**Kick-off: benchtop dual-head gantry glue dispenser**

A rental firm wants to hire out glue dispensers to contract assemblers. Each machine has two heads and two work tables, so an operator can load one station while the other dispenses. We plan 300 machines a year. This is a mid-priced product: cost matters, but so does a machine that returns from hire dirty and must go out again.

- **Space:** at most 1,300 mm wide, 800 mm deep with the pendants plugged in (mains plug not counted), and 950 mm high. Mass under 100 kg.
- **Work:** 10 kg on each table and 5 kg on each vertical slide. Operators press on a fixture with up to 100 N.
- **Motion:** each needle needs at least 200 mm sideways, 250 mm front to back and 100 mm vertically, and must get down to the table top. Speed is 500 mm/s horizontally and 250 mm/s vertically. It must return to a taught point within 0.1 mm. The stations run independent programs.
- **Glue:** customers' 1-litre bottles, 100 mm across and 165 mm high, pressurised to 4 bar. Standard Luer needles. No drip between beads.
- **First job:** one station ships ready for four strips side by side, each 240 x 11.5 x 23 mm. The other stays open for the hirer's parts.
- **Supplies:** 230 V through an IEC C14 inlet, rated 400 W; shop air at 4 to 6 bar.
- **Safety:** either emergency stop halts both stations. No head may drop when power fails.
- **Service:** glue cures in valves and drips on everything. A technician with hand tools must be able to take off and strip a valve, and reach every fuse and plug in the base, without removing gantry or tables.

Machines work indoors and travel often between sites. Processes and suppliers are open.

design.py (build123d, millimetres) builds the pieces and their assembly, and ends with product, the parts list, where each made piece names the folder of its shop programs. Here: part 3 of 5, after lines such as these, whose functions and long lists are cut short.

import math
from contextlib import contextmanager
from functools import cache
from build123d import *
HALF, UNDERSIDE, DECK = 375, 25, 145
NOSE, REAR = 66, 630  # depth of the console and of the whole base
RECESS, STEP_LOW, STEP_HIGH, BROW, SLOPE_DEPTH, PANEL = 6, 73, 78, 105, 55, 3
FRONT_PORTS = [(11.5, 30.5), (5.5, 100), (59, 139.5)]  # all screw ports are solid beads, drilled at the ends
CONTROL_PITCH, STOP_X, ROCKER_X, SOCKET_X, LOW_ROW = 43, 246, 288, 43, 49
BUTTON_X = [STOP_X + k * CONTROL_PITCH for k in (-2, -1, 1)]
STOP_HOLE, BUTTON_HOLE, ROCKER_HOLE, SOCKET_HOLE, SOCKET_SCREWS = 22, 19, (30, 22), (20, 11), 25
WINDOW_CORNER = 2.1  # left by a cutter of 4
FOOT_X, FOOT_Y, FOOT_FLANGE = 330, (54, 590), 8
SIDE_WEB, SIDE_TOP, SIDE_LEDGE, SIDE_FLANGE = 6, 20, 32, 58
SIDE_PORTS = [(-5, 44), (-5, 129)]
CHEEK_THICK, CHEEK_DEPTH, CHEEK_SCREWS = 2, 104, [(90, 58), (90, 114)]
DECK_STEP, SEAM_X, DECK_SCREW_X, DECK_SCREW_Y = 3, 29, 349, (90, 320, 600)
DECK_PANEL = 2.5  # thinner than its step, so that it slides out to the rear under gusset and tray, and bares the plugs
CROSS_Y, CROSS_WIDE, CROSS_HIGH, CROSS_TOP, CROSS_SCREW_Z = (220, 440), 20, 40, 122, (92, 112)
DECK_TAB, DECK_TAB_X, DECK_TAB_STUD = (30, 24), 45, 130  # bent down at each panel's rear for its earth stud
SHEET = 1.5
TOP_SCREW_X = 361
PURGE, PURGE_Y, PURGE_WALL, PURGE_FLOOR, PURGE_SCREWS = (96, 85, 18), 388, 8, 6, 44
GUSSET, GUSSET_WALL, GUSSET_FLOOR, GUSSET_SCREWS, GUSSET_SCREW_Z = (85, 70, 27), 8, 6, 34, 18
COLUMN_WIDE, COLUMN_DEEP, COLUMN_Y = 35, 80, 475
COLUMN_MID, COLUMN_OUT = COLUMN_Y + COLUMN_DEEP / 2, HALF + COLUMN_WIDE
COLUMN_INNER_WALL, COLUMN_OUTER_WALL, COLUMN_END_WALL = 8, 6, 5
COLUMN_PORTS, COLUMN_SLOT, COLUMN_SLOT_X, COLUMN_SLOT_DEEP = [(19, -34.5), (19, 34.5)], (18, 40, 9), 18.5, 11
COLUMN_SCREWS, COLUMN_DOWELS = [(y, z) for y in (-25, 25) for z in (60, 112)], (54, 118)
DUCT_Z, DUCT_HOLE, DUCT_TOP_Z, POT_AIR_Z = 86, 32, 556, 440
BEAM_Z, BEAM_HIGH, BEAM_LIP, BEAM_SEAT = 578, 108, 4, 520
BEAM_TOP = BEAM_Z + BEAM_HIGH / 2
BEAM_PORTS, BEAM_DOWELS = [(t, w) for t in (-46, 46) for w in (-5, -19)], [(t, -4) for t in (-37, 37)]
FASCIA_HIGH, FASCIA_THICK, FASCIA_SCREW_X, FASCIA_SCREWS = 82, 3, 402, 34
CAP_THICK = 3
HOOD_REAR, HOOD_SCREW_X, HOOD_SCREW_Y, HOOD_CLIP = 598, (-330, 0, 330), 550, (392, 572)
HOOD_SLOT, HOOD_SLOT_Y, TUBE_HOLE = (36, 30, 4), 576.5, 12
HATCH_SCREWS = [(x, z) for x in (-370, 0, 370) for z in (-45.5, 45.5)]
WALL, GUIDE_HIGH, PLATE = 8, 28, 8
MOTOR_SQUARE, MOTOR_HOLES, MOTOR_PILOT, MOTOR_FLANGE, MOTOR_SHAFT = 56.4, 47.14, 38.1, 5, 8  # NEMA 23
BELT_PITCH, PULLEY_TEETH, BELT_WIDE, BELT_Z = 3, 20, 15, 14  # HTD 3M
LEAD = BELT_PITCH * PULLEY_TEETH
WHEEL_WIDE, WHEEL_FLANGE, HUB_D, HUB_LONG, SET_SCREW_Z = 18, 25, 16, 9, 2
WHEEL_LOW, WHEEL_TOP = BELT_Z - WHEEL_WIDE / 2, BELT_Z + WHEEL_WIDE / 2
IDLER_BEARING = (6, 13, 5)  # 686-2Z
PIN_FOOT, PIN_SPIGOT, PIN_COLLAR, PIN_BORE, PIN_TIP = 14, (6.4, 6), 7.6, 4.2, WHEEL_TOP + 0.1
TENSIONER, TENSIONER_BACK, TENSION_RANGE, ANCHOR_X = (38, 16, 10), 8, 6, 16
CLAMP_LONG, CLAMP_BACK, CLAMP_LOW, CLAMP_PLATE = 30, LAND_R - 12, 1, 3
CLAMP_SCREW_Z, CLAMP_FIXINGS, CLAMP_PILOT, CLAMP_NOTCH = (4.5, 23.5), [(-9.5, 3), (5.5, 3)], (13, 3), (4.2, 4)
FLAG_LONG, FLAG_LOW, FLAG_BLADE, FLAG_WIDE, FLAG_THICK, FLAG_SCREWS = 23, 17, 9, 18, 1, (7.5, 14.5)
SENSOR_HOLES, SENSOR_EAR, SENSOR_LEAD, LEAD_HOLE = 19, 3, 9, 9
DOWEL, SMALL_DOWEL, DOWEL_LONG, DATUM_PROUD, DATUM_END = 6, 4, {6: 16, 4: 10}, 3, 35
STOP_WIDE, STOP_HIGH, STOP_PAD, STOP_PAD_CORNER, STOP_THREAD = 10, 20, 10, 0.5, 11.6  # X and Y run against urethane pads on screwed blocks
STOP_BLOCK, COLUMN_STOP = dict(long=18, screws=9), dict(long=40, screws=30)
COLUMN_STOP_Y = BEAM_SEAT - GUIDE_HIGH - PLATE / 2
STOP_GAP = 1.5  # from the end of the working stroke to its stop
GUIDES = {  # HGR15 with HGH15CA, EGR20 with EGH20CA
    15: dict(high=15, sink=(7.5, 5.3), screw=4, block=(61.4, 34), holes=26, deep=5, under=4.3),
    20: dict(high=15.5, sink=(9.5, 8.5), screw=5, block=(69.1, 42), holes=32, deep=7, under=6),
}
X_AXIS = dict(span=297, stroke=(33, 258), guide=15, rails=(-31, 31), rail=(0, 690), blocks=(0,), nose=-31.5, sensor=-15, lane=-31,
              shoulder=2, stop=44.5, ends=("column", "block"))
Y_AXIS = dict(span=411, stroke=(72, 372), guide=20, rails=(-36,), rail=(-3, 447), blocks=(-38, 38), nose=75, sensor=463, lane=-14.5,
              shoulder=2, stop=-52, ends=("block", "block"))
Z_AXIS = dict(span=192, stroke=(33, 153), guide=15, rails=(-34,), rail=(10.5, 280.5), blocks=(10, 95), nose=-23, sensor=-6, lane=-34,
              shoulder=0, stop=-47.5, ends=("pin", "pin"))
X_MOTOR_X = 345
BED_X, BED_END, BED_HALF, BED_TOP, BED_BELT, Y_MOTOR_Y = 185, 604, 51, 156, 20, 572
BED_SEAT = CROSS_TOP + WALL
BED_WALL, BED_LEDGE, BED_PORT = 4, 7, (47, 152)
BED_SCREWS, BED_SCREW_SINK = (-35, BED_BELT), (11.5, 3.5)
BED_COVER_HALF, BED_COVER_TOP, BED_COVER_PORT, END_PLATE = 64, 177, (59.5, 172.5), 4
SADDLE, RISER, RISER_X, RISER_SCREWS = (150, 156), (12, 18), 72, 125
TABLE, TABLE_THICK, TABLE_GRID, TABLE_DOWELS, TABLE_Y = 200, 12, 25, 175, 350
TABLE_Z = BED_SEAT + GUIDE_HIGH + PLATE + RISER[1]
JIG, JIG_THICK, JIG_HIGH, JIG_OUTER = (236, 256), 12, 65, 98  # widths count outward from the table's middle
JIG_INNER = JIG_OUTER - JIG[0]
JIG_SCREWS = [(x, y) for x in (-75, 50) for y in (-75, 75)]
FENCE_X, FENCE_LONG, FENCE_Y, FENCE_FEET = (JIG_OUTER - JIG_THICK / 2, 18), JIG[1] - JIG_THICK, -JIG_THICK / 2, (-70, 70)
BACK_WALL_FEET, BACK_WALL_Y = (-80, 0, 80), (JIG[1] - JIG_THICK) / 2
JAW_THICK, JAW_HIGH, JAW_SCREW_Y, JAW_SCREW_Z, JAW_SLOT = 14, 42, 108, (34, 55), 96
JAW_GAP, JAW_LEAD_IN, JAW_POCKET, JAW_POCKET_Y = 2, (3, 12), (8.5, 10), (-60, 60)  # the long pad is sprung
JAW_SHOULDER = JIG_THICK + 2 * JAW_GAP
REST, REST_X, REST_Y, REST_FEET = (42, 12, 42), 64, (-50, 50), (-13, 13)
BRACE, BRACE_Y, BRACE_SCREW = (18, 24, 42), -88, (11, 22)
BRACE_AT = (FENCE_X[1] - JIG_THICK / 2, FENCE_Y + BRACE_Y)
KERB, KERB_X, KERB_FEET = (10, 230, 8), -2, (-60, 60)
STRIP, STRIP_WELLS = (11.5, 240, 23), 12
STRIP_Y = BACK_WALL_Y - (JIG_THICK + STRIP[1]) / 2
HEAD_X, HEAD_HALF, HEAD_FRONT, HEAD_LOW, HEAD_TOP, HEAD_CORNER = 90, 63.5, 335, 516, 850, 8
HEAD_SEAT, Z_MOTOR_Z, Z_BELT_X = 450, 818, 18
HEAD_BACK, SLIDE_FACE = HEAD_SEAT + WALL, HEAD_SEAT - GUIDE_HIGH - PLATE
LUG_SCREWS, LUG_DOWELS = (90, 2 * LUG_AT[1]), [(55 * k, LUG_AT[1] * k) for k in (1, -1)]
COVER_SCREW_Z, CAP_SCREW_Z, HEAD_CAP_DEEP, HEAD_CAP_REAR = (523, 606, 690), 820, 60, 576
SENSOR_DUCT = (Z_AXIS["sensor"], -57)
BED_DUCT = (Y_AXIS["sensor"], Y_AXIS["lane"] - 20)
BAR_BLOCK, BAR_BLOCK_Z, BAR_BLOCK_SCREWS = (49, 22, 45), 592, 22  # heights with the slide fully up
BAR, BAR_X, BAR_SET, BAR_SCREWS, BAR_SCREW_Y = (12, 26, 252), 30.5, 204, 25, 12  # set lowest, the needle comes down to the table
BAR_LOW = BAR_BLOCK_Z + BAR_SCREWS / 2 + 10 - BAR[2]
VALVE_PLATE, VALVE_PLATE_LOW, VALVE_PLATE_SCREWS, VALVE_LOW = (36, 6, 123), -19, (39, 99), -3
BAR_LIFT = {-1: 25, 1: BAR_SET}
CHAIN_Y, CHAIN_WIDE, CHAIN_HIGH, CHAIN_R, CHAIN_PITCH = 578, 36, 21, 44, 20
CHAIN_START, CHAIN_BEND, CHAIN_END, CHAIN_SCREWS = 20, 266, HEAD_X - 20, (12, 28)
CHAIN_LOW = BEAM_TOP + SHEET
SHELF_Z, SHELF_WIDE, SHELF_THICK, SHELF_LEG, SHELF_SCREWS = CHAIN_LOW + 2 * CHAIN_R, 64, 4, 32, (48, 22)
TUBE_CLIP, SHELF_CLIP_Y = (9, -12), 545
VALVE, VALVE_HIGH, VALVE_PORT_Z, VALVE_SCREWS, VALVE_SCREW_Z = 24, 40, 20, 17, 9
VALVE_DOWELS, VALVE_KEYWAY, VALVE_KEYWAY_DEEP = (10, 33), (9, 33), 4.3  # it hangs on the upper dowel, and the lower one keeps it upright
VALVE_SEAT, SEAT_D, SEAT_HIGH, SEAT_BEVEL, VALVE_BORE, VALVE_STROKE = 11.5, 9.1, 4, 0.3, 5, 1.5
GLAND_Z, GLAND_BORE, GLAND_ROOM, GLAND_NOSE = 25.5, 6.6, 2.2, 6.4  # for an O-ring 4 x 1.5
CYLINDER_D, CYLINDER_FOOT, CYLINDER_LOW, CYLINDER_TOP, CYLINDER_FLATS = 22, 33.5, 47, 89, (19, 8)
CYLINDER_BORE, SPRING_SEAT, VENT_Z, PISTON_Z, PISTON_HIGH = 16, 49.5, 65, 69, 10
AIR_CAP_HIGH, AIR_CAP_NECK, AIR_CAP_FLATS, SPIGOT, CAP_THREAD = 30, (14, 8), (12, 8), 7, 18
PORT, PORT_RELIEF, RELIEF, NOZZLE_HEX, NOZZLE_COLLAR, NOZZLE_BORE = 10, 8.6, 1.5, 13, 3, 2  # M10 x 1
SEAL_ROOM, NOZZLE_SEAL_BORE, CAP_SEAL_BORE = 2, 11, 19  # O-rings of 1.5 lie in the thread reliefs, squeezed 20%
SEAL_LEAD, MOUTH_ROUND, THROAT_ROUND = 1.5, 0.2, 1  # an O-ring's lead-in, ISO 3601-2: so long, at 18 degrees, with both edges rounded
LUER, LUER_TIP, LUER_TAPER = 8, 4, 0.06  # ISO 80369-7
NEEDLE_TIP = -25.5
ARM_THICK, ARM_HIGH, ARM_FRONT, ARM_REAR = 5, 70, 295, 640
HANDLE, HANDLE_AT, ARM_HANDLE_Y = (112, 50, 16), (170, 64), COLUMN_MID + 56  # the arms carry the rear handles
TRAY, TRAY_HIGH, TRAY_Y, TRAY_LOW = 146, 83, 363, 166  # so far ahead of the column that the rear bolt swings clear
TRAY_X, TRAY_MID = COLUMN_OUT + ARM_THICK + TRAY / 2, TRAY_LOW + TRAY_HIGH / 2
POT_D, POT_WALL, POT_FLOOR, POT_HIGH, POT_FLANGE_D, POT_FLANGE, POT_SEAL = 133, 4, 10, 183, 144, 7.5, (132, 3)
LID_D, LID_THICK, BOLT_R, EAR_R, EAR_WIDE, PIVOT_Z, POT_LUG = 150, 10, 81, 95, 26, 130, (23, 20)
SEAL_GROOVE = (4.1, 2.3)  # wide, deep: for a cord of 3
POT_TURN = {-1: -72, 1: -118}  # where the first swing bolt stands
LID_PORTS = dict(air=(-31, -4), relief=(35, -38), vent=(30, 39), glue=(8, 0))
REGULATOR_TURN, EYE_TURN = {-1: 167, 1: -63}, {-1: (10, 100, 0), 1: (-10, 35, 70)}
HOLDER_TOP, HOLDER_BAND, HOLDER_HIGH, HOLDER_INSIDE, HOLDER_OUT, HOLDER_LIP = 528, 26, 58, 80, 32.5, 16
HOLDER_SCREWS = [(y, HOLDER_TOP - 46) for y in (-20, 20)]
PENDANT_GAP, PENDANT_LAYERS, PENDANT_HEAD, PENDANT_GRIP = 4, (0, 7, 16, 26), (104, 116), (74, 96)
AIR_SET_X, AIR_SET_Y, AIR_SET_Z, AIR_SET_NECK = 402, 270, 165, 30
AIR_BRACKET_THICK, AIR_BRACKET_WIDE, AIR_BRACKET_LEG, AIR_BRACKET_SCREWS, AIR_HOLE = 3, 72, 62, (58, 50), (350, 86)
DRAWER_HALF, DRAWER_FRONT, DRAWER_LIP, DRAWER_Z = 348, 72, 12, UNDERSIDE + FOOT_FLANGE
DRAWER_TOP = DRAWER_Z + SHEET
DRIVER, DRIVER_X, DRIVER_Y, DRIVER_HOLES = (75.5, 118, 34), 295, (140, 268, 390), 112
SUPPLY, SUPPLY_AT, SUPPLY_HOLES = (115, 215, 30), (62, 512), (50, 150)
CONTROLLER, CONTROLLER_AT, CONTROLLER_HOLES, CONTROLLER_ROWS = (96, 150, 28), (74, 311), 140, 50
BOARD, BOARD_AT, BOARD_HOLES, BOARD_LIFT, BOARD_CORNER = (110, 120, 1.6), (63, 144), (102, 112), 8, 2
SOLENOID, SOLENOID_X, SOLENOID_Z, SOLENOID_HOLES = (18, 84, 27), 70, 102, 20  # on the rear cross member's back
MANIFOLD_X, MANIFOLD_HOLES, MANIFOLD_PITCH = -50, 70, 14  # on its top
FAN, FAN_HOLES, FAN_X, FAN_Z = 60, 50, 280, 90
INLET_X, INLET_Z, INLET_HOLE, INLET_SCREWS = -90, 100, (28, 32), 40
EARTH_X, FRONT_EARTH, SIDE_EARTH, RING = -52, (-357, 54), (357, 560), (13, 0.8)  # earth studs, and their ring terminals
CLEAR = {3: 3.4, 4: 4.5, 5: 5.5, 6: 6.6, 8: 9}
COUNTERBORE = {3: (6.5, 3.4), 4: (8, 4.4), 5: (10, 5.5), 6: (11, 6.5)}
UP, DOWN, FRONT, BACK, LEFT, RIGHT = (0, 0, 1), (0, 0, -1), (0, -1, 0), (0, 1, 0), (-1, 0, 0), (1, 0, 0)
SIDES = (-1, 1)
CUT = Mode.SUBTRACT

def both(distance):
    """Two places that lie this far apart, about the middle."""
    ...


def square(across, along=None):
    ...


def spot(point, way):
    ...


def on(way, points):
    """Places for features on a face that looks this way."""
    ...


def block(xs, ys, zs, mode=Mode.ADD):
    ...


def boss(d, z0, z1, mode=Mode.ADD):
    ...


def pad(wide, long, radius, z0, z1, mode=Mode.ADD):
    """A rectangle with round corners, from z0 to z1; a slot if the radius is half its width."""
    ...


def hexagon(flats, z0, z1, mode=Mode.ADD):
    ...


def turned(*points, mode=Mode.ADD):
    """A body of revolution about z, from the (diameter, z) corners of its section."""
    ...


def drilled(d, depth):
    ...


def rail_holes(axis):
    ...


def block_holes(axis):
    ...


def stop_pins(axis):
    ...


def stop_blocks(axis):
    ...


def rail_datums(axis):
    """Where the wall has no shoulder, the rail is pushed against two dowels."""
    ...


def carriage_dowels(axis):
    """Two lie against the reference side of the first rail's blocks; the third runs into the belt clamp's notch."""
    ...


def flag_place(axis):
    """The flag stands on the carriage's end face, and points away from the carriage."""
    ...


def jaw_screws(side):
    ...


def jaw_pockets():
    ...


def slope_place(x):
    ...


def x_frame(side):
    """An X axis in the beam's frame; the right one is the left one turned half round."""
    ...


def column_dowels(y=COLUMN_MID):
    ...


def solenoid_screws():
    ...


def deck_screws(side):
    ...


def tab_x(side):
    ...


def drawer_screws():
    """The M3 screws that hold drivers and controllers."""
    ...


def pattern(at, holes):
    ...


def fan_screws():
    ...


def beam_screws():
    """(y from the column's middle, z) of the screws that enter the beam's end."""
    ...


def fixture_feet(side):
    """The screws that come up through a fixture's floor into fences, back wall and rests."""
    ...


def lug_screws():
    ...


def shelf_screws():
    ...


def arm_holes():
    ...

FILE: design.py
# ---------------------------------------------------------------- bought electrics

@cache
def make_button():
    with BuildPart() as piece:
        turned((0, 1.2), (14, 1.2), (14, 0.6), (15, 0.6), (15, 2), (19, 2), (22, 0.6), (22, 0), (BUTTON_HOLE, 0), (BUTTON_HOLE, -16),
               (16, -16), (16, -26), (0, -26))
    return piece.part


@cache
def make_stop_body():
    with BuildPart() as piece:
        turned((0, 4), (31.6, 4), (31.6, 14), (40, 14), (44, 4), (52, 3), (52, 0), (STOP_HOLE, 0), (STOP_HOLE, -16), (20, -16), (20, -38), (0, -38))
    return piece.part


@cache
def make_stop_mushroom():
    with BuildPart() as piece:
        turned((0, 4), (16, 4), (16, 13), (31, 13), (31, 26), (0, 26))
        fillet(piece.edges().group_by(Axis.Z)[-1], 5)
    return piece.part


@cache
def make_rocker_body():
    wide, high = ROCKER_HOLE
    with BuildPart() as piece:
        pad(wide + 4, high + 5, 1.5, 0, 2.5)
        pad(wide - 0.3, high - 0.3, WINDOW_CORNER + 0.1, -20, 0)
        block(both(21), both(17), (-2, 2.5), CUT)
        with Locations(*[(x, 0) for x in both(wide - 3.6)]):
            block(both(1.4), both(14), (-18, -1), CUT)
        with BuildSketch(Plane.XZ):  # snap barbs, on the walls that these slots set free
            Polygon((wide / 2 - 0.5, -PANEL - 0.1), (wide / 2 - 0.5, -PANEL - 7), (wide / 2 + 0.8, -PANEL - 2), (wide / 2 + 0.8, -PANEL - 0.1), align=None)
            mirror(about=Plane.YZ)
        extrude(amount=6, both=True)
        with Locations(*square(10, 12)):
            block(both(0.8), both(6.3), (-28, -20))
    return piece.part


@cache
def make_rocker():
    with BuildPart() as piece:
        with BuildSketch(Plane.XZ):
            Polygon((-10, -2), (10, -2), (10, 6.5), (0, 3.5), (-10, 3), align=None)
        extrude(amount=8, both=True)
    return piece.part


@cache
def make_socket():
    with BuildPart() as piece:
        pad(31, 12.5, 1, 0, 1)  # DE-9, IEC 60807-3
        pad(16.4, 8, 2.5, 1, 7)
        pad(19, 10, 2.5, -9, 0)
        with Locations(*[(x, 0, 1) for x in both(SOCKET_SCREWS)]):
            drilled(3.2, 1)
    return piece.part


@cache
def make_plug():
    with BuildPart() as piece:
        pad(34, 17, 3, 1, 22)
        with BuildSketch(Plane.XY.offset(22)):
            RectangleRounded(20, 15, 4)
        extrude(amount=14, taper=8)
        boss(9, 36, 46)
        pad(16.5, 8.1, 2.5, 1, 7.2, CUT)
        with Locations(*[(x, 0) for x in both(SOCKET_SCREWS)]):
            boss(6.2, 1, 6.2, CUT)
            boss(3.2, 1, 22, CUT)
    return piece.part


@cache
def make_jack_post():
    with BuildPart() as piece:
        hexagon(4.75, 1, 6)
        boss(3, -4, 1)
        boss(3, 1.8, 6, CUT)
    return piece.part


@cache
def make_plug_screw():
    with BuildPart() as piece:
        turned((0, 2.5), (3, 2.5), (3, 22), (4.8, 22), (4.8, 34), (0, 34))
    return piece.part


def pendant_layer(index, grow):
    (head, above), (grip, below) = PENDANT_HEAD, PENDANT_GRIP
    with BuildSketch(Plane.YZ.offset(PENDANT_LAYERS[index])) as outline:
        RectangleRounded(head + 2 * grow, above, 9, align=(Align.CENTER, Align.MIN))
        with Locations((0, 20)):
            RectangleRounded(grip + 2 * grow, below + 20, 12, align=(Align.CENTER, Align.MAX))
    extrude(outline.sketch, amount=PENDANT_LAYERS[index + 1] - PENDANT_LAYERS[index])


@cache
def make_pendant_back():
    with BuildPart() as piece:
        pendant_layer(0, 0)
        block((0, PENDANT_LAYERS[1]), both(2 * PENDANT_HEAD[0]), (PENDANT_HEAD[1] - 11, PENDANT_HEAD[1]), CUT)
    return piece.part


@cache
def make_pendant_frame():
    (inner, outer), top, low = PENDANT_LAYERS[1:3], PENDANT_HEAD[1], -PENDANT_GRIP[1]
    with BuildPart() as piece:
        pendant_layer(1, 1)
        block((inner - 5, inner + 1), both(56), (top - 11, top + 22))
        block((-9, inner), both(56), (top + 11, top + 22))
        block((inner - 6, inner + 2), both(40), (top + 1, top + 11), CUT)
        block((inner - 6, inner), both(60), (top - 12, top), CUT)
        with Locations(((inner + outer) / 2, 0, low)):
            turned((0, 0), (17, 0), (15, -14), (9, -32), (0, -32))
    return piece.part


@cache
def make_pendant_front():
    face = PENDANT_LAYERS[3]
    with BuildPart() as piece:
        pendant_layer(2, 0)
        block((face - 1.5, face), both(74), (48, 102), CUT)  # display
        with Locations(*[(face, 15 * y, 30 - 15 * z) for y in (-1.5, -0.5, 0.5, 1.5) for z in range(8)]):
            block((0, 0.8), both(11), both(10))
    return piece.part


def eared_case(size, holes):
    wide, long, high = size
    block(both(wide), both(long), (0, 3))
    block(both(wide), both(holes - 12), (0, high))
    with Locations(*[(0, y, 3) for y in both(holes)]):
        drilled(CLEAR[3], 3)


@cache
def make_driver():
    wide, _, high = DRIVER
    with BuildPart() as piece:
        eared_case(DRIVER, DRIVER_HOLES)
        with Locations((-wide / 2, -22), (-wide / 2, 22)):
            block((-10, 0), both(32), (6, 20))  # keyed plugs: signals in front, supply and motor behind
        with GridLocations(8, 0, 7, 1):
            block(both(3), both(70), (high - 2, high), CUT)
    return piece.part


@cache
def make_controller():
    high = CONTROLLER[2]
    with BuildPart() as piece:
        eared_case(CONTROLLER, CONTROLLER_HOLES)
        with Locations(*[(x, 0) for x in both(CONTROLLER_ROWS)]):
            block(both(9), both(110), (high, high + 6))  # keyed plugs
    return piece.part


@cache
def make_supply():
    wide, long, high = SUPPLY
    with BuildPart() as piece:
        block(both(wide), both(long), (0, high))
        block(both(wide - 16), (-long / 2, 14 - long / 2), (16, high), CUT)  # covered terminals
        with GridLocations(10, 0, 9, 1):
            block(both(4), both(150), (high - 1, high), CUT)
        with on(DOWN, [(x, y, 0) for x, y in square(*SUPPLY_HOLES)]):
            drilled(4, 6)
    return piece.part


@cache
def make_fan():
    with BuildPart() as piece:
        pad(FAN, FAN, 4, 0, 25)
        boss(FAN - 3, 0, 25, CUT)
        boss(26, 0, 22)
        with PolarLocations(FAN / 4 + 4, 4):
            block(both(22), both(3), (0, 2.5))
        with PolarLocations(0, 7), Locations(Pos(19, 0, 13) * Rot(40, 0, 0)):
            Box(15, 16, 1)
        with Locations(*square(FAN_HOLES)):
            boss(CLEAR[4], 0, 25, CUT)
    return piece.part


@cache
def make_inlet():
    with BuildPart() as piece:
        pad(INLET_SCREWS + 9, INLET_HOLE[1] + 4, 4, 0, 3)
        pad(INLET_HOLE[0] - 0.6, INLET_HOLE[1] - 0.6, 2, -46, 0)
        with Locations((0, 4)):
            pad(24.5, 16.5, 2, -14, 3, CUT)  # IEC 60320 C14, above its fuse drawer
            with Locations((-7, -2), (0, 2), (7, -2)):
                block(both(2), both(4), (-14, -2))
        with Locations(*[(x, 0, 3) for x in both(INLET_SCREWS)]):
            drilled(CLEAR[3], 3)
    return piece.part


# ---------------------------------------------------------------- putting it together

places, bodies, joins, joints, couples, drives, stops, springs, slings, tools, cables = {}, {"frame": []}, [], [], [], [], [], [], [], [], []
screw_kinds, steps = {}, [[]]
SCREWS = {"cap": "ISO4762", "button": "ISO7380", "countersunk": "ISO10642", "hexagon": "ISO4017", "set": "ISO4026"}


def point(at, local=(0, 0, 0)):
    return [round(v, 3) for v in (at * Pos(*local)).position]


def heading(at, local=UP):
    return [round(v, 5) for v in (at * Pos(*local)).position - at.position]


def fit(piece, at, body="frame"):
    """Gives a piece one more copy, and returns that copy's name."""
    places.setdefault(piece, []).append(at)
    bodies.setdefault(body, []).append(f"{piece}-{len(places[piece])}")
    return bodies[body][-1]


def put(way, travel, *copies):
    """One step of the assembly: the copies come in from this way."""
    steps[-1].append({"put": list(copies), "from": list(way), "travel": travel} if steps[-1] else {"put": list(copies)})
    return copies[0]


@contextmanager
def built_aside(name, way, travel):
    steps.append([])
    yield
    group = steps.pop()
    steps[-1].append({"group": name, "steps": group})
    put(way, travel, "@" + name)


def screws(head, size, length, at, way, points, body="frame", sunk=0, lock=False):
    """Screws whose heads bear at these points of the frame at, so deep in a hollow, and look this way."""
    piece = f"{head.capitalize()} screw M{size}x{length}" + " with thread lock" * lock
    screw_kinds[piece] = f"{SCREWS[head]} M{size}x{length}"
    return put(heading(at, way), length + sunk + 2, *[fit(piece, at * spot(p, way), body) for p in points])


def clinch(size, sheet, way, points):
    """Self-clinching nuts, pressed into the face of a sheet that looks this way."""
    nuts = [fit(f"Clinch nut M{size}", spot(p, way)) for p in points]
    put(way, 5, *nuts)
    joins.extend([nut, sheet, "press"] for nut in nuts)


def grommet(piece, wall, at, body="frame"):
    joins.append([put(heading(at), 18, fit(piece, at, body)), wall, "snap"])


def dowels(d, holder, at, way, points, proud, body="frame"):
    """Dowels that are pressed into a face that looks this way, until they stand so proud of it."""
    pins = [fit("Dowel" if d == DOWEL else "Small dowel", at * spot(p, way) * Pos(0, 0, proud - DOWEL_LONG[d]), body) for p in points]
    put(heading(at, way), DOWEL_LONG[d] + 4, *pins)
    joins.extend([pin, holder, "press"] for pin in pins)


def earth_stud(at, wall, length, leads=1):
    """A screw through a wall whose inner face lies at at; each lead has its own terminal, on metal that was masked from the paint."""
    screws("button", 4, length, at, DOWN, [(0, 0, -wall)])
    for k in range(leads):
        put(heading(at), 12, fit("Earth ring terminal", at * Pos(0, 0, k * RING[1])))
    for piece, height in (("Toothed lock washer", 0), ("Earth stud nut", 0.5)):
        put(heading(at), 12, fit(piece, at * Pos(0, 0, leads * RING[1] + height)))


def glue_clip(at, body="frame"):
    put(heading(at, RIGHT), 10, fit("Glue tube clip", at, body))
    screws("button", 3, 6, at, RIGHT, [(2, 0, 0)], body)


def fit_handle(side, face, y, z, wall, head, length):
    """On a wall whose outer face lies this far from the middle; the screws come from behind the wall."""
    put((side, 0, 0), 10, fit("Handle", Plane((side * face, y, z), x_dir=BACK, z_dir=(side, 0, 0)).location))
    screws(head, 6, length, Location(), (-side, 0, 0), [(side * (face - wall), y + dy, z) for dy in both(HANDLE[0])])


def padded_stop(piece, sizes, at, face):
    """A pad is glued to this face of a block, and the block screwed down. Returns the pad."""
    holder, cushion = fit(piece, at), fit("Stop pad", at * face)
    with built_aside(f"stop {len(places['Stop pad'])}", heading(at), 50):
        put(heading(at), 0, holder)
        put(heading(at * face), 10, cushion)
    joins.append([cushion, holder, "glue"])
    screws("cap", 4, 30, at, UP, [(x, 0, STOP_HIGH) for x in both(sizes["screws"])], lock=True)
    return cushion


def joint(name, kind, parent, at, axis, **more):
    joints.append({"name": name, "type": kind, "on": parent, "moves": name, "at": at, "axis": axis, **more})


def fit_guides(name, axis, at, body):
    guide = GUIDES[axis["guide"]]
    put(heading(at), 40, *[fit(f"{name} rail", at * Pos(axis["rail"][0], y), body) for y in axis["rails"]])
    screws("cap", guide["screw"], {4: 16, 5: 14}[guide["screw"]], at, UP,
           [(x, y, guide["high"] - guide["sink"][1]) for x in rail_holes(axis) for y in axis["rails"]], body, guide["sink"][1])


def fit_drive(name, axis, at, clamp, parent, carriage, motor, along, rating):
    """Blocks, stops, sensor, motor, idler, belt and carriage of one axis, with its joints."""
    out, back, rotor, idler = heading(at), heading(at, DOWN), f"stepper rotor and pulley, {name}", f"idler, {name}"
    wall, blocks, buffers = f"{axis['wall']}-{len(places[axis['wall']])}", {}, {}
    for x in reversed(axis["blocks"]):  # they slide on from the motor's end, the farthest first; their grease nipples point away from the clamp
        blocks[x] = [fit(f"Guide block {axis['guide']}", at * Pos(clamp + x, y) * Rot(0, 0, 180 * (x < 0)), name) for y in axis["rails"]]
        put(heading(at, LEFT), clamp + x + 80, *blocks[x])
    for end, place in stop_pins(axis).items():
        buffers[end] = fit("Stop pin sleeve", at * place, parent)
        put(out, 30, fit("Stop pin", at * place, parent), buffers[end])
    for end, place in stop_blocks(axis).items():
        buffers[end] = padded_stop("Stop block", STOP_BLOCK, at * place, Pos(-STOP_BLOCK["long"] / 2, 0, STOP_HIGH / 2) * Rot(0, -90, 0))
    sensor = at * Pos(axis["sensor"], axis["lane"])
    put(out, 30, fit("Home sensor", sensor, parent))
    screws("button", 3, 8, sensor, UP, [(x, 0, SENSOR_EAR) for x in both(SENSOR_HOLES)], parent)

    stator, shaft = fit(motor, at * Pos(0, 0, -WALL), parent), fit(motor + " shaft", at * Pos(0, 0, -WALL), rotor)
    put(back, 50, stator, shaft)
    screws("cap", 4, 12, at, DOWN, [(x, y, -WALL - MOTOR_FLANGE) for x, y in square(MOTOR_HOLES)], parent, lock=True)
    far = at * Pos(axis["span"], 0)
    dowels(DOWEL, wall, far, DOWN, [(ANCHOR_X, 0, -WALL)], DOWEL_LONG[DOWEL] - WALL, parent)
    with built_aside(f"tensioner {name}", back, 15):
        put(back, 0, fit("Tension block", far * Pos(0, 0, -WALL), parent))
        screws("set", 4, 16, far, RIGHT, [(ANCHOR_X + DOWEL / 2 + 16, 0, -WALL - TENSIONER[2] / 2)], parent, lock=True)

    # At the bench the endless belt is laid round both wheels and the clamp is closed on it. They go on as one, the pulley onto
    # the motor's shaft, where a key reaches its set screws between the belt's runs
    moving, guide, top = at * Pos(clamp, 0), GUIDES[axis["guide"]], GUIDE_HIGH + PLATE
    with built_aside(f"belt {name}", out, 45):
        pulley, reach = put(out, 0, fit("Pulley", at, rotor)), MOTOR_SHAFT / 2 - 0.5 + 4
        screws("set", 3, 4, at, RIGHT, [(reach, 0, SET_SCREW_Z)], rotor, lock=True)
        screws("set", 3, 4, at, BACK, [(0, reach, SET_SCREW_Z)], rotor, lock=True)
        with built_aside(f"idler pin {name}", out, 40):
            put(out, 0, fit("Idler pin", far, parent))
            with built_aside(f"idler {name}", out, 30):
                wheel = put(out, 0, fit("Idler", far, idler))
                for z, way in ((WHEEL_LOW, back), (WHEEL_TOP - IDLER_BEARING[2], out)):
                    inner, outer = fit("Bearing inner ring", far * Pos(0, 0, z), parent), fit("Bearing outer ring", far * Pos(0, 0, z), idler)
                    put(way, 8, inner, outer)
                    joins.append([outer, wheel, "press"])
                    if way == back:
                        put(out, 20, fit("Bearing spacer", far * Pos(0, 0, z + IDLER_BEARING[2]), parent))
        belt = fit(f"{name[0]} belt", at, parent)
        steps[-1].append({"put": [belt], "in_place": "threaded"})
        grip = put(out, 30, fit("Belt clamp", moving, name))
        put(out, 30, fit("Clamp plate", moving, name))
        screws("cap", 3, 16, moving, FRONT, [(0, CLAMP_BACK, z) for z in CLAMP_SCREW_Z], name, lock=True)
    # To tension a belt: slacken this screw from the front, turn the jack screw with a key, and tighten this screw again
    screws("cap", 4, 40, far, UP, [(0, 0, PIN_TIP)], parent)

    # Two dowels set the carriage on its blocks; run along the rail, the third stops in the clamp's notch with the screw holes in line
    sunk = COUNTERBORE[4][1] * (carriage == "Z slide")
    with built_aside(f"carriage {name}", out, 50):
        plate = put(out, 0, fit(carriage, moving, name))
        dowels(SMALL_DOWEL, plate, moving, UP, carriage_dowels(axis), DOWEL_LONG[SMALL_DOWEL] - PLATE - DATUM_PROUD, name)
        if carriage == "X carriage":
            dowels(SMALL_DOWEL, plate, moving, UP, [(x, y, BEAM_SEAT - HEAD_BACK) for x, y in LUG_DOWELS], DOWEL_LONG[SMALL_DOWEL] / 2, name)
        flag = moving * flag_place(axis)
        put(heading(flag, LEFT), 10, fit("Home flag", flag, name))
        screws("button", 3, 6, flag, LEFT, [(-FLAG_THICK, y, top - PLATE / 2) for y in FLAG_SCREWS], name, lock=True)
    screws("cap", guide["screw"], 8 if sunk else PLATE + guide["deep"] - 1, moving, UP, [(x, y, top - sunk) for x, y in block_holes(axis)], name, lock=True)
    screws("cap", 4, 12 if sunk else 16, moving, UP, [(x, y, top - sunk) for x, y in CLAMP_FIXINGS], name, lock=True)

    sense = round(Vector(along).dot(Vector(heading(at, RIGHT))))
    ends = [sense * (x + way * STOP_GAP - clamp) for x, way in zip(axis["stroke"], SIDES)]
    joint(name, "slide", parent, point(moving, (0, axis["rails"][0], GUIDE_HIGH / 2)), along, range=sorted(ends))
    stops.extend({"joint": name, "at": ends[k], "between": [blocks[axis["blocks"][k]][-1], buffer]} for k, buffer in buffers.items())
    joint(rotor, "hinge", parent, point(at, (0, 0, BELT_Z)), out)
    joint(idler, "hinge", parent, point(far, (0, 0, BELT_Z)), out)
    couples.append({"follows": rotor, "drive": name, "ratio": -sense * 360 / LEAD, "between": [pulley, grip], "belt": belt})
    couples.append({"follows": idler, "drive": rotor, "between": [wheel, pulley], "belt": belt})
    drives.append({"joint": name, "by": [stator, shaft], **rating})


def low_row(x):
    return Pos(x, RECESS, LOW_ROW) * Rot(90, 0, 0)

def build_base():
    here = Location()
    front = put(UP, 0, fit("Front profile", here))
    normal = slope_place(0)
    out, inward = heading(normal), heading(normal, DOWN)
    buttons = [slope_place(side * x) for side in SIDES for x in BUTTON_X]
    put(out, 30, *[fit("Push button", at) for at in buttons])
    put(inward, 26, *[fit("Push button nut", at * Pos(0, 0, -PANEL - 3)) for at in buttons])
    for side in SIDES:
        at = slope_place(side * STOP_X)
        put(out, 42, fit("Emergency stop", at), fit("Emergency stop mushroom", at))
        put(inward, 38, fit("Emergency stop nut", at * Pos(0, 0, -PANEL - 4)))
        rocker = put(FRONT, 32, fit("Mains rocker frame", low_row(side * ROCKER_X)), fit("Mains rocker", low_row(side * ROCKER_X)))
        joins.append([rocker, front, "snap"])
        put(FRONT, 12, fit("Pendant socket", low_row(side * SOCKET_X)))
        put(FRONT, 8, *[fit("Jack post", low_row(side * SOCKET_X + x)) for x in both(SOCKET_SCREWS)])
    for side, hand in zip(SIDES, ("Left", "Right")):
        out, face = (side, 0, 0), side * HALF
        put(out, 70, fit(f"{hand} side profile", Pos(face, 0)))
        put(out, 10, fit("Cheek", Plane.YZ.offset(face + side * CHEEK_THICK / 2).location))
        screws("button", 4, 12, here, out, [(face + side * CHEEK_THICK, y, z) for y, z in FRONT_PORTS])
        seats = [(face + side * CHEEK_THICK, y, z) for y, z in CHEEK_SCREWS]
        put(out, 5, *[fit("Toothed lock washer", spot(p, out)) for p in seats])  # they bite through the paint, and earth the cheek
        screws("button", 4, 8, Pos(side * 0.5, 0), out, seats)
        if side < 0:
            put(RIGHT, 30, *[fit("Cross member", Pos(0, y, CROSS_TOP)) for y in CROSS_Y])
        screws("countersunk", 6, 20, here, out, [(face, y, z) for y in CROSS_Y for z in CROSS_SCREW_Z])
        fit_handle(side, HALF, *HANDLE_AT, SIDE_WEB, "button", 16)
    earth_stud(Pos(*FRONT_EARTH, DRAWER_Z), FOOT_FLANGE, 16)
    for side in SIDES:
        earth_stud(Pos(side * SIDE_EARTH[0], SIDE_EARTH[1], DRAWER_Z), FOOT_FLANGE, 16, 1 + (side < 0))
    grommet("Side grommet", "Right side profile-1", spot((HALF, *AIR_HOLE), RIGHT))
    put(DOWN, 12, *[fit("Foot", Pos(side * FOOT_X, y, UNDERSIDE)) for side in SIDES for y in FOOT_Y])
    dowels(DOWEL, "Cross member-1", here, UP, [(side * BED_X, CROSS_Y[0], CROSS_TOP) for side in SIDES], WALL)
    bearer = Pos(SEAM_X, 0, DECK - DECK_STEP)
    put(UP, 10, fit("Deck bearer", bearer))
    screws("cap", 6, 25, bearer, UP, [(0, y, -COUNTERBORE[6][1]) for y in CROSS_Y], sunk=COUNTERBORE[6][1])
    manifold, rear = Pos(MANIFOLD_X, CROSS_Y[1], CROSS_TOP), CROSS_Y[1] + CROSS_WIDE / 2
    put(UP, 10, fit("Air manifold", manifold))
    screws("button", 3, 8, manifold, UP, [(x, 0, 3) for x in both(MANIFOLD_HOLES)])
    put(BACK, 10, *[fit("Solenoid valve", Plane((side * SOLENOID_X, rear, SOLENOID_Z), x_dir=(0, 0, -side), z_dir=BACK).location) for side in SIDES])
    screws("cap", 3, 35, here, BACK, [(x, rear + SOLENOID[2], SOLENOID_Z) for x in solenoid_screws()])


def build_column(side, hand):
    here, out, inward = Location(), (side, 0, 0), (-side, 0, 0)
    with built_aside(f"{hand} column", out, 20):
        upright = put(out, 0, fit(f"{hand} column", Pos(side * HALF, COLUMN_MID)))
        dowels(DOWEL, upright, Pos(side * HALF, 0), inward, column_dowels(), DOWEL_LONG[DOWEL] - COLUMN_INNER_WALL)
        for z in (DUCT_TOP_Z, POT_AIR_Z):
            grommet("Column grommet", upright, Pos(side * (HALF + COLUMN_SLOT_X), COLUMN_Y + COLUMN_DEEP, z) * Rot(-90, 0, 0))
        cap = Pos(side * HALF, COLUMN_MID, UNDERSIDE) * Rot(180, 0, 180 * (side < 0))
        put(DOWN, 10, fit("Column cap", cap))
        screws("button", 4, 12, cap, UP, [(x, y, CAP_THICK) for x, y in COLUMN_PORTS])
        buffer = padded_stop("Column stop", COLUMN_STOP, Pos(side * HALF, COLUMN_STOP_Y, BEAM_Z) * Rot(0, -90 * side, 0), Pos(0, 0, STOP_HIGH))
    number, reach = SIDES.index(side) + 1, HALF - STOP_HIGH - STOP_PAD + X_AXIS["nose"] - HEAD_X
    stops.append({"joint": f"X{number}", "at": side * reach, "between": [f"X carriage-{number}", buffer]})
    screws("cap", 6, 14, here, inward, [(side * (HALF - SIDE_WEB), COLUMN_MID + y, z) for y, z in COLUMN_SCREWS])
    grommet("Duct grommet", upright, spot((side * (HALF - SIDE_WEB), COLUMN_MID, DUCT_Z), inward))


def build_y_axis(side, name):
    here, middle = Location(), side * BED_X
    at = Plane((middle + BED_BELT, Y_MOTOR_Y, BED_SEAT), x_dir=FRONT, z_dir=UP).location
    axis, clamp = dict(Y_AXIS, wall="Y bed"), Y_MOTOR_Y - TABLE_Y
    bed = put(UP, 60, fit("Y bed", at))
    grommet("Lead grommet", bed, at * Pos(*BED_DUCT))
    screws("button", 6, 16, here, UP, [(middle + x, y, BED_SEAT - BED_SCREW_SINK[1]) for y in CROSS_Y for x in BED_SCREWS], sunk=WALL)
    fit_guides("Y", axis, at, "frame")
    fit_drive(name, axis, at, clamp, "frame", "Y saddle", "Stepper motor", list(BACK), TRAVERSE)
    put(UP, 20, fit("Y cover", Pos(middle, (NOSE + BED_END) / 2, BED_COVER_TOP)))
    for way, end in ((FRONT, Pos(middle, NOSE)), (BACK, Pos(middle, BED_END) * Rot(0, 0, 180))):
        put(way, 10, fit("Y end plate", end))
        for size, length, (x, z) in ((4, 12, BED_PORT), (3, 10, BED_COVER_PORT)):
            screws("button", size, length, end, FRONT, [(-x, -END_PLATE, z), (x, -END_PLATE, z)])


def build_table(side, name, hand):
    at = Pos(side * BED_X, TABLE_Y, TABLE_Z)
    put(UP, 30, *[fit("Riser", at * Pos(x, 0), name) for x in both(2 * RISER_X)])
    table = put(UP, 30, fit("Table", at, name))
    screws("cap", 5, 30, at, UP, [(x, y, TABLE_THICK - COUNTERBORE[5][1]) for x, y in square(2 * RISER_X, RISER_SCREWS)], name, TABLE_THICK, lock=True)
    dowels(DOWEL, table, at, UP, [(0, y, TABLE_THICK) for y in both(TABLE_DOWELS)], 7, name)
    tools.append({"on": table, "at": point(at, (0, 0, TABLE_THICK)), "payload_kg": 10})

    floor = at * Pos(0, 0, TABLE_THICK)
    top, outward = floor * Pos(0, 0, JIG_THICK), Rot(0, 0, 180 * (side < 0))
    fence = top * Pos(side * FENCE_X[1], FENCE_Y)
    with built_aside(f"{hand} fixture", UP, 20):
        put(UP, 0, fit(f"{hand} fixture floor", floor, name))
        put(UP, 10, fit("Back wall", top * Pos(side * (JIG_INNER + JIG_OUTER) / 2, BACK_WALL_Y), name))
        inner = put(UP, 70, fit("Inner fence", fence * outward, name), fit("Outer fence", top * Pos(side * FENCE_X[0], FENCE_Y) * outward, name))
        if side < 0:
            rests = [fit("Work rest", top * Pos(side * REST_X, y), name) for y in REST_Y]
            put(UP, 70, *rests)
        screws("countersunk", 5, 25, floor, DOWN, [(side * x, y, 0) for x, y in fixture_feet(side)], name)
        if side > 0:
            brace = top * Pos(*BRACE_AT)
            put(UP, 70, fit("Fixture brace", brace, name))
            screws("button", 4, 12, brace, UP, [(-BRACE_SCREW[0], 0, SHEET)], name)
            screws("button", 4, 12, brace, LEFT, [(-SHEET, 0, BRACE_SCREW[1])], name)
        else:
            kerb = top * Pos(side * KERB_X, FENCE_Y)
            put(UP, 70, fit("Fixture kerb", kerb, name))
            screws("cap", 4, 16, kerb, UP, [(0, y, KERB[2]) for y in KERB_FEET], name)
    screws("cap", 5, 14, floor, UP, [(side * x, y, JIG_THICK - COUNTERBORE[5][1]) for x, y in JIG_SCREWS], name, JIG_THICK + JIG_HIGH, lock=True)
    face = fence * outward * Pos(JIG_THICK / 2, 0)
    if side > 0:
        put(UP, 50, fit("Short pad", face, name))
        seats = [(-JIG_THICK, y, z) for y, z in jaw_screws(side)]
        put(LEFT, 5, *[fit("Washer", face * spot(p, LEFT), name) for p in seats])
        screws("cap", 5, 25, face * Pos(-1, 0), LEFT, seats, name)
        return
    jaw = face * Pos(JAW_GAP, 0)
    with built_aside("jaw", UP, 50):
        long_pad = put(UP, 0, fit("Long pad", jaw, "jaw"))
        for pocket in jaw_pockets():
            spring = put(RIGHT, 15, fit("Jaw spring", face * spot(pocket, RIGHT), name))
            springs.append({"copy": spring, "from": [name, point(face, pocket)], "to": ["jaw", point(jaw * Pos(JAW_POCKET[1], 0), pocket)]})
    put(RIGHT, JAW_SHOULDER + 10, *[fit("Jaw screw", jaw * spot((-JAW_SHOULDER, y, z), LEFT), "jaw") for y, z in jaw_screws(side)])
    for k in range(4):
        strip = fit("Yellow workpiece" if k == 1 else "Workpiece", top * Pos(strip_x(k) - side * BED_X, STRIP_Y, REST[2]), name)
        put(FRONT, STRIP[1] + 10, strip)
        joins.extend([strip, rest, "rests"] for rest in rests)
    joint("jaw", "slide", name, point(jaw, (0, 0, JIG_HIGH - JAW_HIGH / 2)), list(RIGHT), range=[0, JAW_GAP])
    stops.extend([{"joint": "jaw", "at": 0, "between": [long_pad, strip]}, {"joint": "jaw", "at": JAW_GAP, "between": [long_pad, inner]}])


def strip_x(k):
    """The middle of a strip, counted from the outer fence."""
    return -(BED_X + JIG_OUTER - JIG_THICK - (k + 0.5) * STRIP[0])


def build_gantry():
    here, at = Location(), Plane((0, BEAM_SEAT, BEAM_Z), x_dir=RIGHT, z_dir=FRONT).location
    axis, clamp = dict(X_AXIS, wall="Beam"), X_MOTOR_X - HEAD_X
    build_column(-1, "Left")
    with built_aside("beam", RIGHT, 20):  # onto its dowels' holes in the left column; the right column then closes the gantry
        beam = put(UP, 0, fit("Beam", at))
        for side in SIDES:
            dowels(SMALL_DOWEL, beam, at, (side, 0, 0), [(side * HALF, t, w) for t, w in BEAM_DOWELS], DOWEL_LONG[SMALL_DOWEL] / 2)
        fit_guides("X", axis, at * x_frame(-1), "frame")
        for side, name in zip(SIDES, ("X1", "X2")):
            fit_drive(name, axis, at * x_frame(side), clamp, "frame", "X carriage", "Stepper motor", list(RIGHT), TRAVERSE)
    for side, hand in zip(SIDES, ("Left", "Right")):
        if side > 0:
            build_column(side, hand)
        liner = fit("Lead grommet", spot((side * (HALF + COLUMN_INNER_WALL), BEAM_SEAT - SENSOR_LEAD, BEAM_Z - side * X_AXIS["lane"]), (side, 0, 0)))
        steps[-1].append({"put": [liner], "path": [[side * 12, 0, 0], [0, 0, 100]]})
        joins.append([liner, f"{hand} column-1", "snap"])
        screws("cap", 6, 20, here, (side, 0, 0), [(side * (HALF + COLUMN_INNER_WALL), COLUMN_MID + y, z) for y, z in beam_screws()])
        cap = Pos(side * HALF, COLUMN_MID, BEAM_TOP) * Rot(0, 0, 180 * (side < 0))
        put(UP, 10, fit("Column cap", cap))
        screws("button", 4, 12, cap, UP, [(x, y, CAP_THICK) for x, y in COLUMN_PORTS])
        gusset = Pos(side * HALF, COLUMN_MID, DECK) * Rot(0, 0, 180 * (side < 0))
        put(UP, 30, fit("Column gusset", gusset))
        screws("cap", 5, 14, gusset, UP, [(TOP_SCREW_X - HALF, y, GUSSET_FLOOR) for y in both(GUSSET_SCREWS)], sunk=GUSSET[2])
        screws("cap", 6, 16, gusset, LEFT, [(-GUSSET_WALL, y, GUSSET_SCREW_Z) for y in both(GUSSET_SCREWS - 4)], sunk=GUSSET[0])
        purge = Pos(side * HALF, PURGE_Y, DECK) * Rot(0, 0, 180 * (side < 0))
        put(UP, 30, fit("Purge tray", purge))
        screws("button", 4, 12, purge, UP, [(TOP_SCREW_X - HALF, y, PURGE_FLOOR) for y in both(PURGE_SCREWS)])
    cover = Pos(0, COLUMN_Y, BEAM_Z) * Rot(90, 0, 0)
    put(FRONT, 30, fit("Beam cover", cover))
    screws("button", 3, 8, cover, UP, [(x, y, FASCIA_THICK) for x, y in square(2 * FASCIA_SCREW_X, FASCIA_SCREWS)])
    with built_aside("hood", BACK, 60):
        hood = put(BACK, 0, fit("Beam hood", Pos(0, HOOD_REAR, BEAM_Z)))
        clinch(3, hood, DOWN, [(side * (CHAIN_START + x), CHAIN_Y, BEAM_TOP) for side in SIDES for x in CHAIN_SCREWS])
        clinch(3, hood, FRONT, [(x, HOOD_REAR - SHEET, BEAM_Z + z) for x, z in HATCH_SCREWS])
        clinch(3, hood, UP, [(side * HOOD_CLIP[0], HOOD_CLIP[1], BEAM_TOP - BEAM_HIGH) for side in SIDES])
        grommet("Chain grommet", hood, Pos(0, HOOD_SLOT_Y, CHAIN_LOW))
        for side in SIDES:
            glue_clip(hood_clip(side))
    for side in SIDES:
        screws("button", 3, 6, here, (0, 0, side), [(x, HOOD_SCREW_Y, BEAM_Z + side * (BEAM_HIGH / 2 + SHEET)) for x in HOOD_SCREW_X])
    hatch = Pos(0, HOOD_REAR, BEAM_Z) * Rot(-90, 0, 0)
    put(BACK, 10, fit("Hood hatch", hatch))
    screws("button", 3, 6, hatch, UP, [(x, y, SHEET) for x, y in HATCH_SCREWS])


def hood_clip(side):
    return Plane((side * HOOD_CLIP[0], HOOD_CLIP[1], BEAM_TOP - BEAM_HIGH - SHEET), x_dir=DOWN, z_dir=LEFT).location


def shelf_clip(side):
    return Plane((side * HEAD_X, SHELF_CLIP_Y, SHELF_Z - SHELF_THICK), x_dir=DOWN, z_dir=(0, -side, 0)).location


def bar_place(side):
    return Pos(side * (HEAD_X + BAR_X), SLIDE_FACE, BAR_LOW + BAR_LIFT[side])


def valve_place(side):
    return bar_place(side) * Pos(0, -BAR[1] - VALVE_PLATE[1] - VALVE / 2, VALVE_PLATE_LOW + VALVE_LOW)


def build_valve(side, number):
    at, bar, rod = valve_place(side), f"valve bar {number}", f"valve {number}"
    body = put(UP, 0, fit("Glue body", at, bar))
    seat_ring = put(DOWN, 18, fit("Valve seat", at * Pos(0, 0, VALVE_SEAT), bar))
    joins.append([seat_ring, body, "press"])
    put(UP, 18, fit("Rod seal", at * Pos(0, 0, GLAND_Z + GLAND_ROOM / 2), bar))
    with built_aside(f"cylinder {number}", UP, 15):
        cylinder = put(UP, 0, fit("Valve cylinder", at * Rot(0, 0, -30), bar))
        put(DOWN, 20, fit("Stroke lock nut", at * Pos(0, 0, VALVE_HIGH), bar))
    spring = put(UP, 45, fit("Valve spring", at * Pos(0, 0, SPRING_SEAT), bar))
    with built_aside(f"piston {number}", UP, 85):
        piston = put(UP, 0, fit("Piston", at * Pos(0, 0, PISTON_Z), rod))
        put(UP, 10, fit("Piston seal", at * Pos(0, 0, PISTON_Z + PISTON_HIGH / 2), rod))
        put(DOWN, 8, fit("Valve rod", at, rod))
    poppet = put(DOWN, 14, fit("Poppet", at, rod))
    cap = at * Pos(0, 0, CYLINDER_TOP)
    with built_aside(f"air cap {number}", UP, 12):
        put(UP, 0, fit("Air cap", cap, bar))
        put(DOWN, 10, fit("Cap seal", cap * Pos(0, 0, -SEAL_LEAD - SEAL_ROOM / 2), bar))
    put(UP, 8, fit("Air elbow", cap * Pos(0, 0, AIR_CAP_HIGH) * Rot(0, 0, 180 * (side > 0)), bar))
    put(FRONT, 8, fit("Glue elbow", at * Plane((0, -VALVE / 2, VALVE_PORT_Z), x_dir=UP, z_dir=FRONT).location, bar))
    with built_aside(f"nozzle {number}", DOWN, 14):
        nozzle = put(DOWN, 0, fit("Nozzle", at, bar))
        put(UP, 10, fit("Nozzle seal", at * Pos(0, 0, SEAL_LEAD + SEAL_ROOM / 2), bar))
    needle = put(DOWN, 10, fit("Needle", at * Pos(0, 0, -NOZZLE_COLLAR - LUER - 2), bar))
    joins.append([needle, nozzle, "press"])  # the Luer taper holds 25 N; glue at 4 bar pushes with 6
    joint(rod, "slide", bar, point(at, (0, 0, PISTON_Z)), list(DOWN), range=[0, VALVE_STROKE], holds_by="load")  # air opens it with 80 N, the spring shuts it with 42
    stops.extend([{"joint": rod, "at": 0, "between": [poppet, seat_ring]}, {"joint": rod, "at": VALVE_STROKE, "between": [piston, cylinder]}])
    springs.append({"copy": spring, "from": [bar, point(at, (0, 0, SPRING_SEAT))], "to": [rod, point(at, (0, 0, PISTON_Z))]})
    tools.append({"on": needle, "at": point(at, (0, 0, NEEDLE_TIP)), "payload_kg": 5})


def build_head(side, number):
    here, x, z, bar = Pos(side * HEAD_X, 0), f"X{number}", f"Z{number}", f"valve bar {number}"
    at = here * Plane((Z_BELT_X, HEAD_SEAT, Z_MOTOR_Z), x_dir=DOWN, z_dir=FRONT).location
    axis, clamp, outward = dict(Z_AXIS, wall="Z back plate"), Z_AXIS["stroke"][0], (side, 0, 0)
    holder, plate = here * Pos(0, SLIDE_FACE, BAR_BLOCK_Z), bar_place(side) * Pos(0, -BAR[1], VALVE_PLATE_LOW)
    with built_aside(f"head {number}", FRONT, 200):
        back = put(FRONT, 0, fit("Z back plate", at, x))
        dowels(SMALL_DOWEL, back, at, DOWN, [(dx, dy, -WALL) for dx, dy, _ in rail_datums(axis)], DOWEL_LONG[SMALL_DOWEL] - WALL - DATUM_PROUD, x)
        grommet("Lead grommet", back, at * Pos(*SENSOR_DUCT), x)
        fit_guides("Z", axis, at, x)
        fit_drive(z, axis, at, clamp, x, "Z slide", "Brake motor", list(UP), LIFT)
        put(FRONT, 10, fit("Bar block", holder, z))
        screws("cap", 5, 25, holder, FRONT, [(dx, COUNTERBORE[5][1] - BAR_BLOCK[1], 0) for dx in both(BAR_BLOCK_SCREWS)], z, lock=True)
    screws("cap", 4, 16, at, UP, [(dx, dy, 0) for dx, dy in lug_screws()], x, lock=True)

    with built_aside(f"tool {number}", outward, 40):
        slider = put(FRONT, 0, fit("Valve bar", bar_place(side), bar))
        hanger = put(FRONT, 10, fit("Valve plate", plate, bar))
        screws("countersunk", 4, 12, plate, FRONT, [(0, -VALVE_PLATE[1], dz) for dz in VALVE_PLATE_SCREWS], bar, lock=True)
        dowels(SMALL_DOWEL, hanger, plate, FRONT, [(0, -VALVE_PLATE[1], VALVE_LOW + dz) for dz in VALVE_DOWELS], DOWEL_LONG[SMALL_DOWEL] - VALVE_PLATE[1], bar)
    seats = [(side * (BAR_X + BAR[0] / 2), -BAR_SCREW_Y, dz) for dz in both(BAR_SCREWS)]
    put(outward, 5, *[fit("Washer", holder * spot(p, outward), z) for p in seats])
    screw = screws("cap", 5, 25, holder * Pos(side, 0), outward, seats, z)
    joint(bar, "slide", z, point(holder, seats[0]), list(UP), range=[-BAR_LIFT[side], BAR_SET - BAR_LIFT[side]], holds_by=[screw, slider])
    with built_aside(f"valve {number}", FRONT, 20):
        build_valve(side, number)
    screws("cap", 3, 30, valve_place(side), FRONT, [(dx, -VALVE / 2, VALVE_SCREW_Z) for dx in both(VALVE_SCREWS)], bar)

    shelf = here * Pos(0, HEAD_BACK, SHELF_Z)
    with built_aside(f"chain bracket {number}", BACK, 20):
        put(BACK, 0, fit("Chain bracket", shelf, x))
        glue_clip(shelf_clip(side), x)
    screws("button", 4, 10, at, DOWN, [(dx, dy, -WALL - SHELF_THICK) for dx, dy in shelf_screws()], x, lock=True)
    chain = Pos(0, CHAIN_Y, CHAIN_LOW) * Rot(0, 0, 180 * (side < 0))
    slings.append([put(BACK, 50, fit("Cable chain", chain)), "frame", x])
    screws("button", 3, 6, chain, UP, [(CHAIN_START + dx, 0, SHEET) for dx in CHAIN_SCREWS])
    screws("button", 3, 6, chain, UP, [(CHAIN_END + dx, 0, 2 * CHAIN_R + SHEET) for dx in CHAIN_SCREWS], x)


def close_head(side, number):
    here, x, y = Pos(side * HEAD_X, 0), f"X{number}", HEAD_BACK - WALL / 2
    put(UP, 70, fit("Head cap", here * Pos(0, 0, HEAD_TOP), x))
    put(FRONT, 130, fit("Head cover", here * Pos(0, HEAD_FRONT), x))
    outward, inward = (side, 0, 0), (-side, 0, 0)
    screws("button", 3, 8, here, outward, [(side * HEAD_HALF, y, z) for z in (*COVER_SCREW_Z, CAP_SCREW_Z)], x)
    screws("button", 3, 8, here, inward, [(-side * HEAD_HALF, y, CAP_SCREW_Z)], x)
    put(inward, 10, *[fit("Tube clip", here * Pos(-side * HEAD_HALF, y, z) * Rot(0, 180 * (side > 0), 0), x) for z in COVER_SCREW_Z])
    screws("button", 3, 10, here, inward, [(-side * (HEAD_HALF + 2), y, z) for z in COVER_SCREW_Z], x)


def build_drawer():
    """To take it out: slide both deck panels out, lift the frame's leads off the plugs and studs that they bare, and undo four screws."""
    here, top = Location(), Pos(0, 0, DRAWER_TOP)
    with built_aside("drawer", BACK, 570):
        drawer = put(UP, 0, fit("Drawer", Pos(0, 0, DRAWER_Z)))
        standoffs = [fit("Standoff", Pos(x, y, DRAWER_Z)) for x, y in pattern(BOARD_AT, BOARD_HOLES)]
        put(DOWN, 12, *standoffs)
        joins.extend([standoff, drawer, "press"] for standoff in standoffs)
        clinch(3, drawer, DOWN, [(x, y, DRAWER_Z) for x, y in drawer_screws()])
        clinch(3, drawer, FRONT, [(INLET_X + x, REAR - SHEET, INLET_Z) for x in both(INLET_SCREWS)])
        put(UP, 40, *[fit("Stepper driver", top * Pos(s * DRIVER_X, y) * Rot(0, 0, 180 * (s < 0))) for s in SIDES for y in DRIVER_Y],
            *[fit(piece, top * Pos(s * x, y)) for s in SIDES for piece, (x, y) in (("Power supply", SUPPLY_AT), ("Motion controller", CONTROLLER_AT))],
            *[fit("Interface board", Pos(s * BOARD_AT[0], BOARD_AT[1], DRAWER_Z + BOARD_LIFT)) for s in SIDES])
        screws("button", 3, 6, top, UP, [(x, y, 3) for x, y in drawer_screws()])
        screws("button", 4, 6, here, DOWN, [(x, y, DRAWER_Z) for x, y in pattern(SUPPLY_AT, SUPPLY_HOLES)])
        screws("button", 3, 6, here, UP, [(x, y, DRAWER_Z + BOARD_LIFT + BOARD[2]) for x, y in pattern(BOARD_AT, BOARD_HOLES)])
        put(FRONT, 10, *[fit("Fan", Pos(side * FAN_X, REAR - SHEET, FAN_Z) * Rot(90, 0, 0)) for side in SIDES])
        screws("cap", 4, 30, here, BACK, [(x, REAR, z) for x, z in fan_screws()], lock=True)
        put(FRONT, 12, *[fit("Nut", spot((x, REAR - SHEET - 25, z), FRONT)) for x, z in fan_screws()])
        for x, leads in ((EARTH_X, 1), (tab_x(-1), 3), (tab_x(1), 3)):  # the mains' earth has the first to itself
            earth_stud(spot((x, REAR - SHEET, INLET_Z), FRONT), SHEET, 12, leads)
        put(BACK, 50, fit("Mains inlet", Plane((INLET_X, REAR, INLET_Z), x_dir=LEFT, z_dir=BACK).location))
        screws("button", 3, 6, here, BACK, [(INLET_X + x, REAR + 3, INLET_Z) for x in both(INLET_SCREWS)])
    screws("button", 4, 12, here, BACK, [(s * (HALF + x), REAR, z) for s in SIDES for x, z in SIDE_PORTS])


def close_deck(side, hand):
    deck = Pos(0, 0, DECK - DECK_STEP + DECK_PANEL)
    with built_aside(f"{hand} deck panel", BACK, 570):
        put(UP, 0, fit(f"{hand} deck panel", deck))
        earth_stud(spot((tab_x(side), REAR - DECK_PANEL, DECK_TAB_STUD), FRONT), DECK_PANEL, 12)
    screws("countersunk", 3, 8, deck, UP, [(x, y, 0) for x, y in deck_screws(side)], sunk=BED_COVER_TOP - DECK)


def pot_place(side):
    return Pos(side * TRAY_X, TRAY_Y, TRAY_LOW + SHEET) * Rot(0, 0, POT_TURN[side])


def lid_port(side, port):
    x, y = LID_PORTS[port]
    return Pos(*point(pot_place(side), (x, -side * y, POT_HIGH + LID_THICK)))


def build_pot(side, number):
    here, outward, inward = Location(), (side, 0, 0), (-side, 0, 0)
    tray_holes, column_holes = arm_holes()
    with built_aside(f"arm {number}", outward, 10):
        put(outward, 0, fit("Tray arm", Pos(side * (COLUMN_OUT + ARM_THICK / 2), 0, TRAY_MID) * Rot(0, 180 * (side < 0), 0) * Pos(0, 0, -TRAY_MID)))
        fit_handle(side, COLUMN_OUT + ARM_THICK, ARM_HANDLE_Y, TRAY_MID, ARM_THICK, "countersunk", 20)
    screws("button", 5, 10, here, outward, [(side * (COLUMN_OUT + ARM_THICK), y, z) for y, z in column_holes])
    with built_aside(f"tray {number}", outward, 20):
        tray = put(UP, 0, fit("Pot tray", Pos(side * TRAY_X, TRAY_Y, TRAY_LOW) * Rot(0, 0, 180 * (side > 0))))
        clinch(5, tray, outward, [(side * (COLUMN_OUT + ARM_THICK + SHEET), y, z) for y, z in tray_holes])
    screws("countersunk", 5, 10, here, inward, [(side * COLUMN_OUT, y, z) for y, z in tray_holes])

    # To change the bottle: shut the slide valve, press the vent, slacken the eye nuts and swing their bolts out of the lid's slots.
    at = pot_place(side)
    bolts, rim = [at * Rot(0, 0, 120 * k) for k in range(3)], at * Pos(0, 0, POT_HIGH)
    with built_aside(f"pot {number}", UP, 90):
        floor = put(UP, 0, fit("Pot floor", at))
        shell = put(UP, 10, fit("Pot shell", at))
        parts = [floor, put(UP, 10, fit("Pot flange", rim))]
        lugs = [put(heading(b, RIGHT), 10, fit("Pot lug", b * Pos(0, 0, PIVOT_Z))) for b in bolts]
        joins.extend([part, shell, "weld"] for part in parts + lugs)  # TIG, all round; each pot is then proof tested with water at 7.5 bar
        joins.append([floor, tray, "rests"])
        joins.append([put(UP, 190, fit("Glue bottle", at * Pos(0, 0, POT_FLOOR))), floor, "rests"])
        put(UP, 10, fit("Lid seal", rim * Pos(0, 0, -SEAL_GROOVE[1] / 2)))
        put(UP, 20, fit("Pot lid", rim * Pos(0, 0, LID_THICK / 2) * Rot(180 * (side > 0), 0, 0)))
        for bolt, lug, turn in zip(bolts, lugs, EYE_TURN[side]):
            put(heading(bolt, RIGHT), 30, fit("Swing bolt", bolt * Pos(BOLT_R, 0, PIVOT_Z)))
            joins.append([put(heading(bolt, BACK), 26, fit("Hinge pin", bolt * spot((BOLT_R, -12, PIVOT_Z), BACK))), lug, "press"])
            put(UP, 15, fit("Eye nut", Pos(*point(bolt, (BOLT_R, 0, POT_HIGH + LID_THICK))) * Rot(0, 0, turn)))
        put(UP, 12, fit("Relief valve", lid_port(side, "relief") * Rot(0, 0, 180 if side < 0 else 20)), fit("Vent valve", lid_port(side, "vent")),
            fit("Tube gland", lid_port(side, "glue")))
        air = lid_port(side, "air") * Rot(0, 0, REGULATOR_TURN[side])
        gauge = air * spot((19, 0, 50), RIGHT)
        put(UP, 12, fit("Pot regulator", air), fit("Pot regulator ring", air * spot((0, 19, 50), BACK)), fit("Pot gauge", gauge), fit("Pot gauge dial", gauge))
        put(UP, 12, fit("Slide valve", air * Pos(0, 0, 70)), fit("Slide valve sleeve", air * Pos(0, 0, 70)))


def hang_pendant(side):
    at = Pos(side * COLUMN_OUT, COLUMN_MID) * Rot(0, 0, 180 * (side < 0))
    holder = put((side, 0, 0), 10, fit("Pendant holder", at))
    screws("button", 4, 8, at, RIGHT, [(SHEET, y, z) for y, z in HOLDER_SCREWS])
    parts = [fit(f"Pendant {layer}", at * Pos(PENDANT_GAP, 0, HOLDER_TOP)) for layer in ("back", "frame", "front")]
    put(UP, 135, *parts)
    joins.append([parts[1], holder, "rests"])
    put(FRONT, 12, fit("Pendant plug", low_row(side * SOCKET_X)))
    put(FRONT, 22, *[fit("Plug screw", low_row(side * SOCKET_X + x)) for x in both(SOCKET_SCREWS)])


def hang_air_set():
    at, neck = Pos(HALF, AIR_SET_Y, AIR_SET_Z), Pos(AIR_SET_X, AIR_SET_Y, AIR_SET_Z - AIR_BRACKET_THICK)
    with built_aside("air set", RIGHT, 20):
        put(UP, 0, fit("Air bracket", at))
        gauge = neck * spot((21, 0, -20), RIGHT)
        put(DOWN, 50, fit("Filter regulator", neck), fit("Filter bowl", neck * Pos(0, 0, -50)), fit("Supply gauge", gauge), fit("Supply gauge dial", gauge))
        put(UP, 45, fit("Filter regulator ring", neck * Pos(0, 0, AIR_BRACKET_THICK)))
    screws("button", 4, 8, at, RIGHT, [(AIR_BRACKET_THICK, y, -AIR_BRACKET_SCREWS[1]) for y in both(AIR_BRACKET_SCREWS[0])])
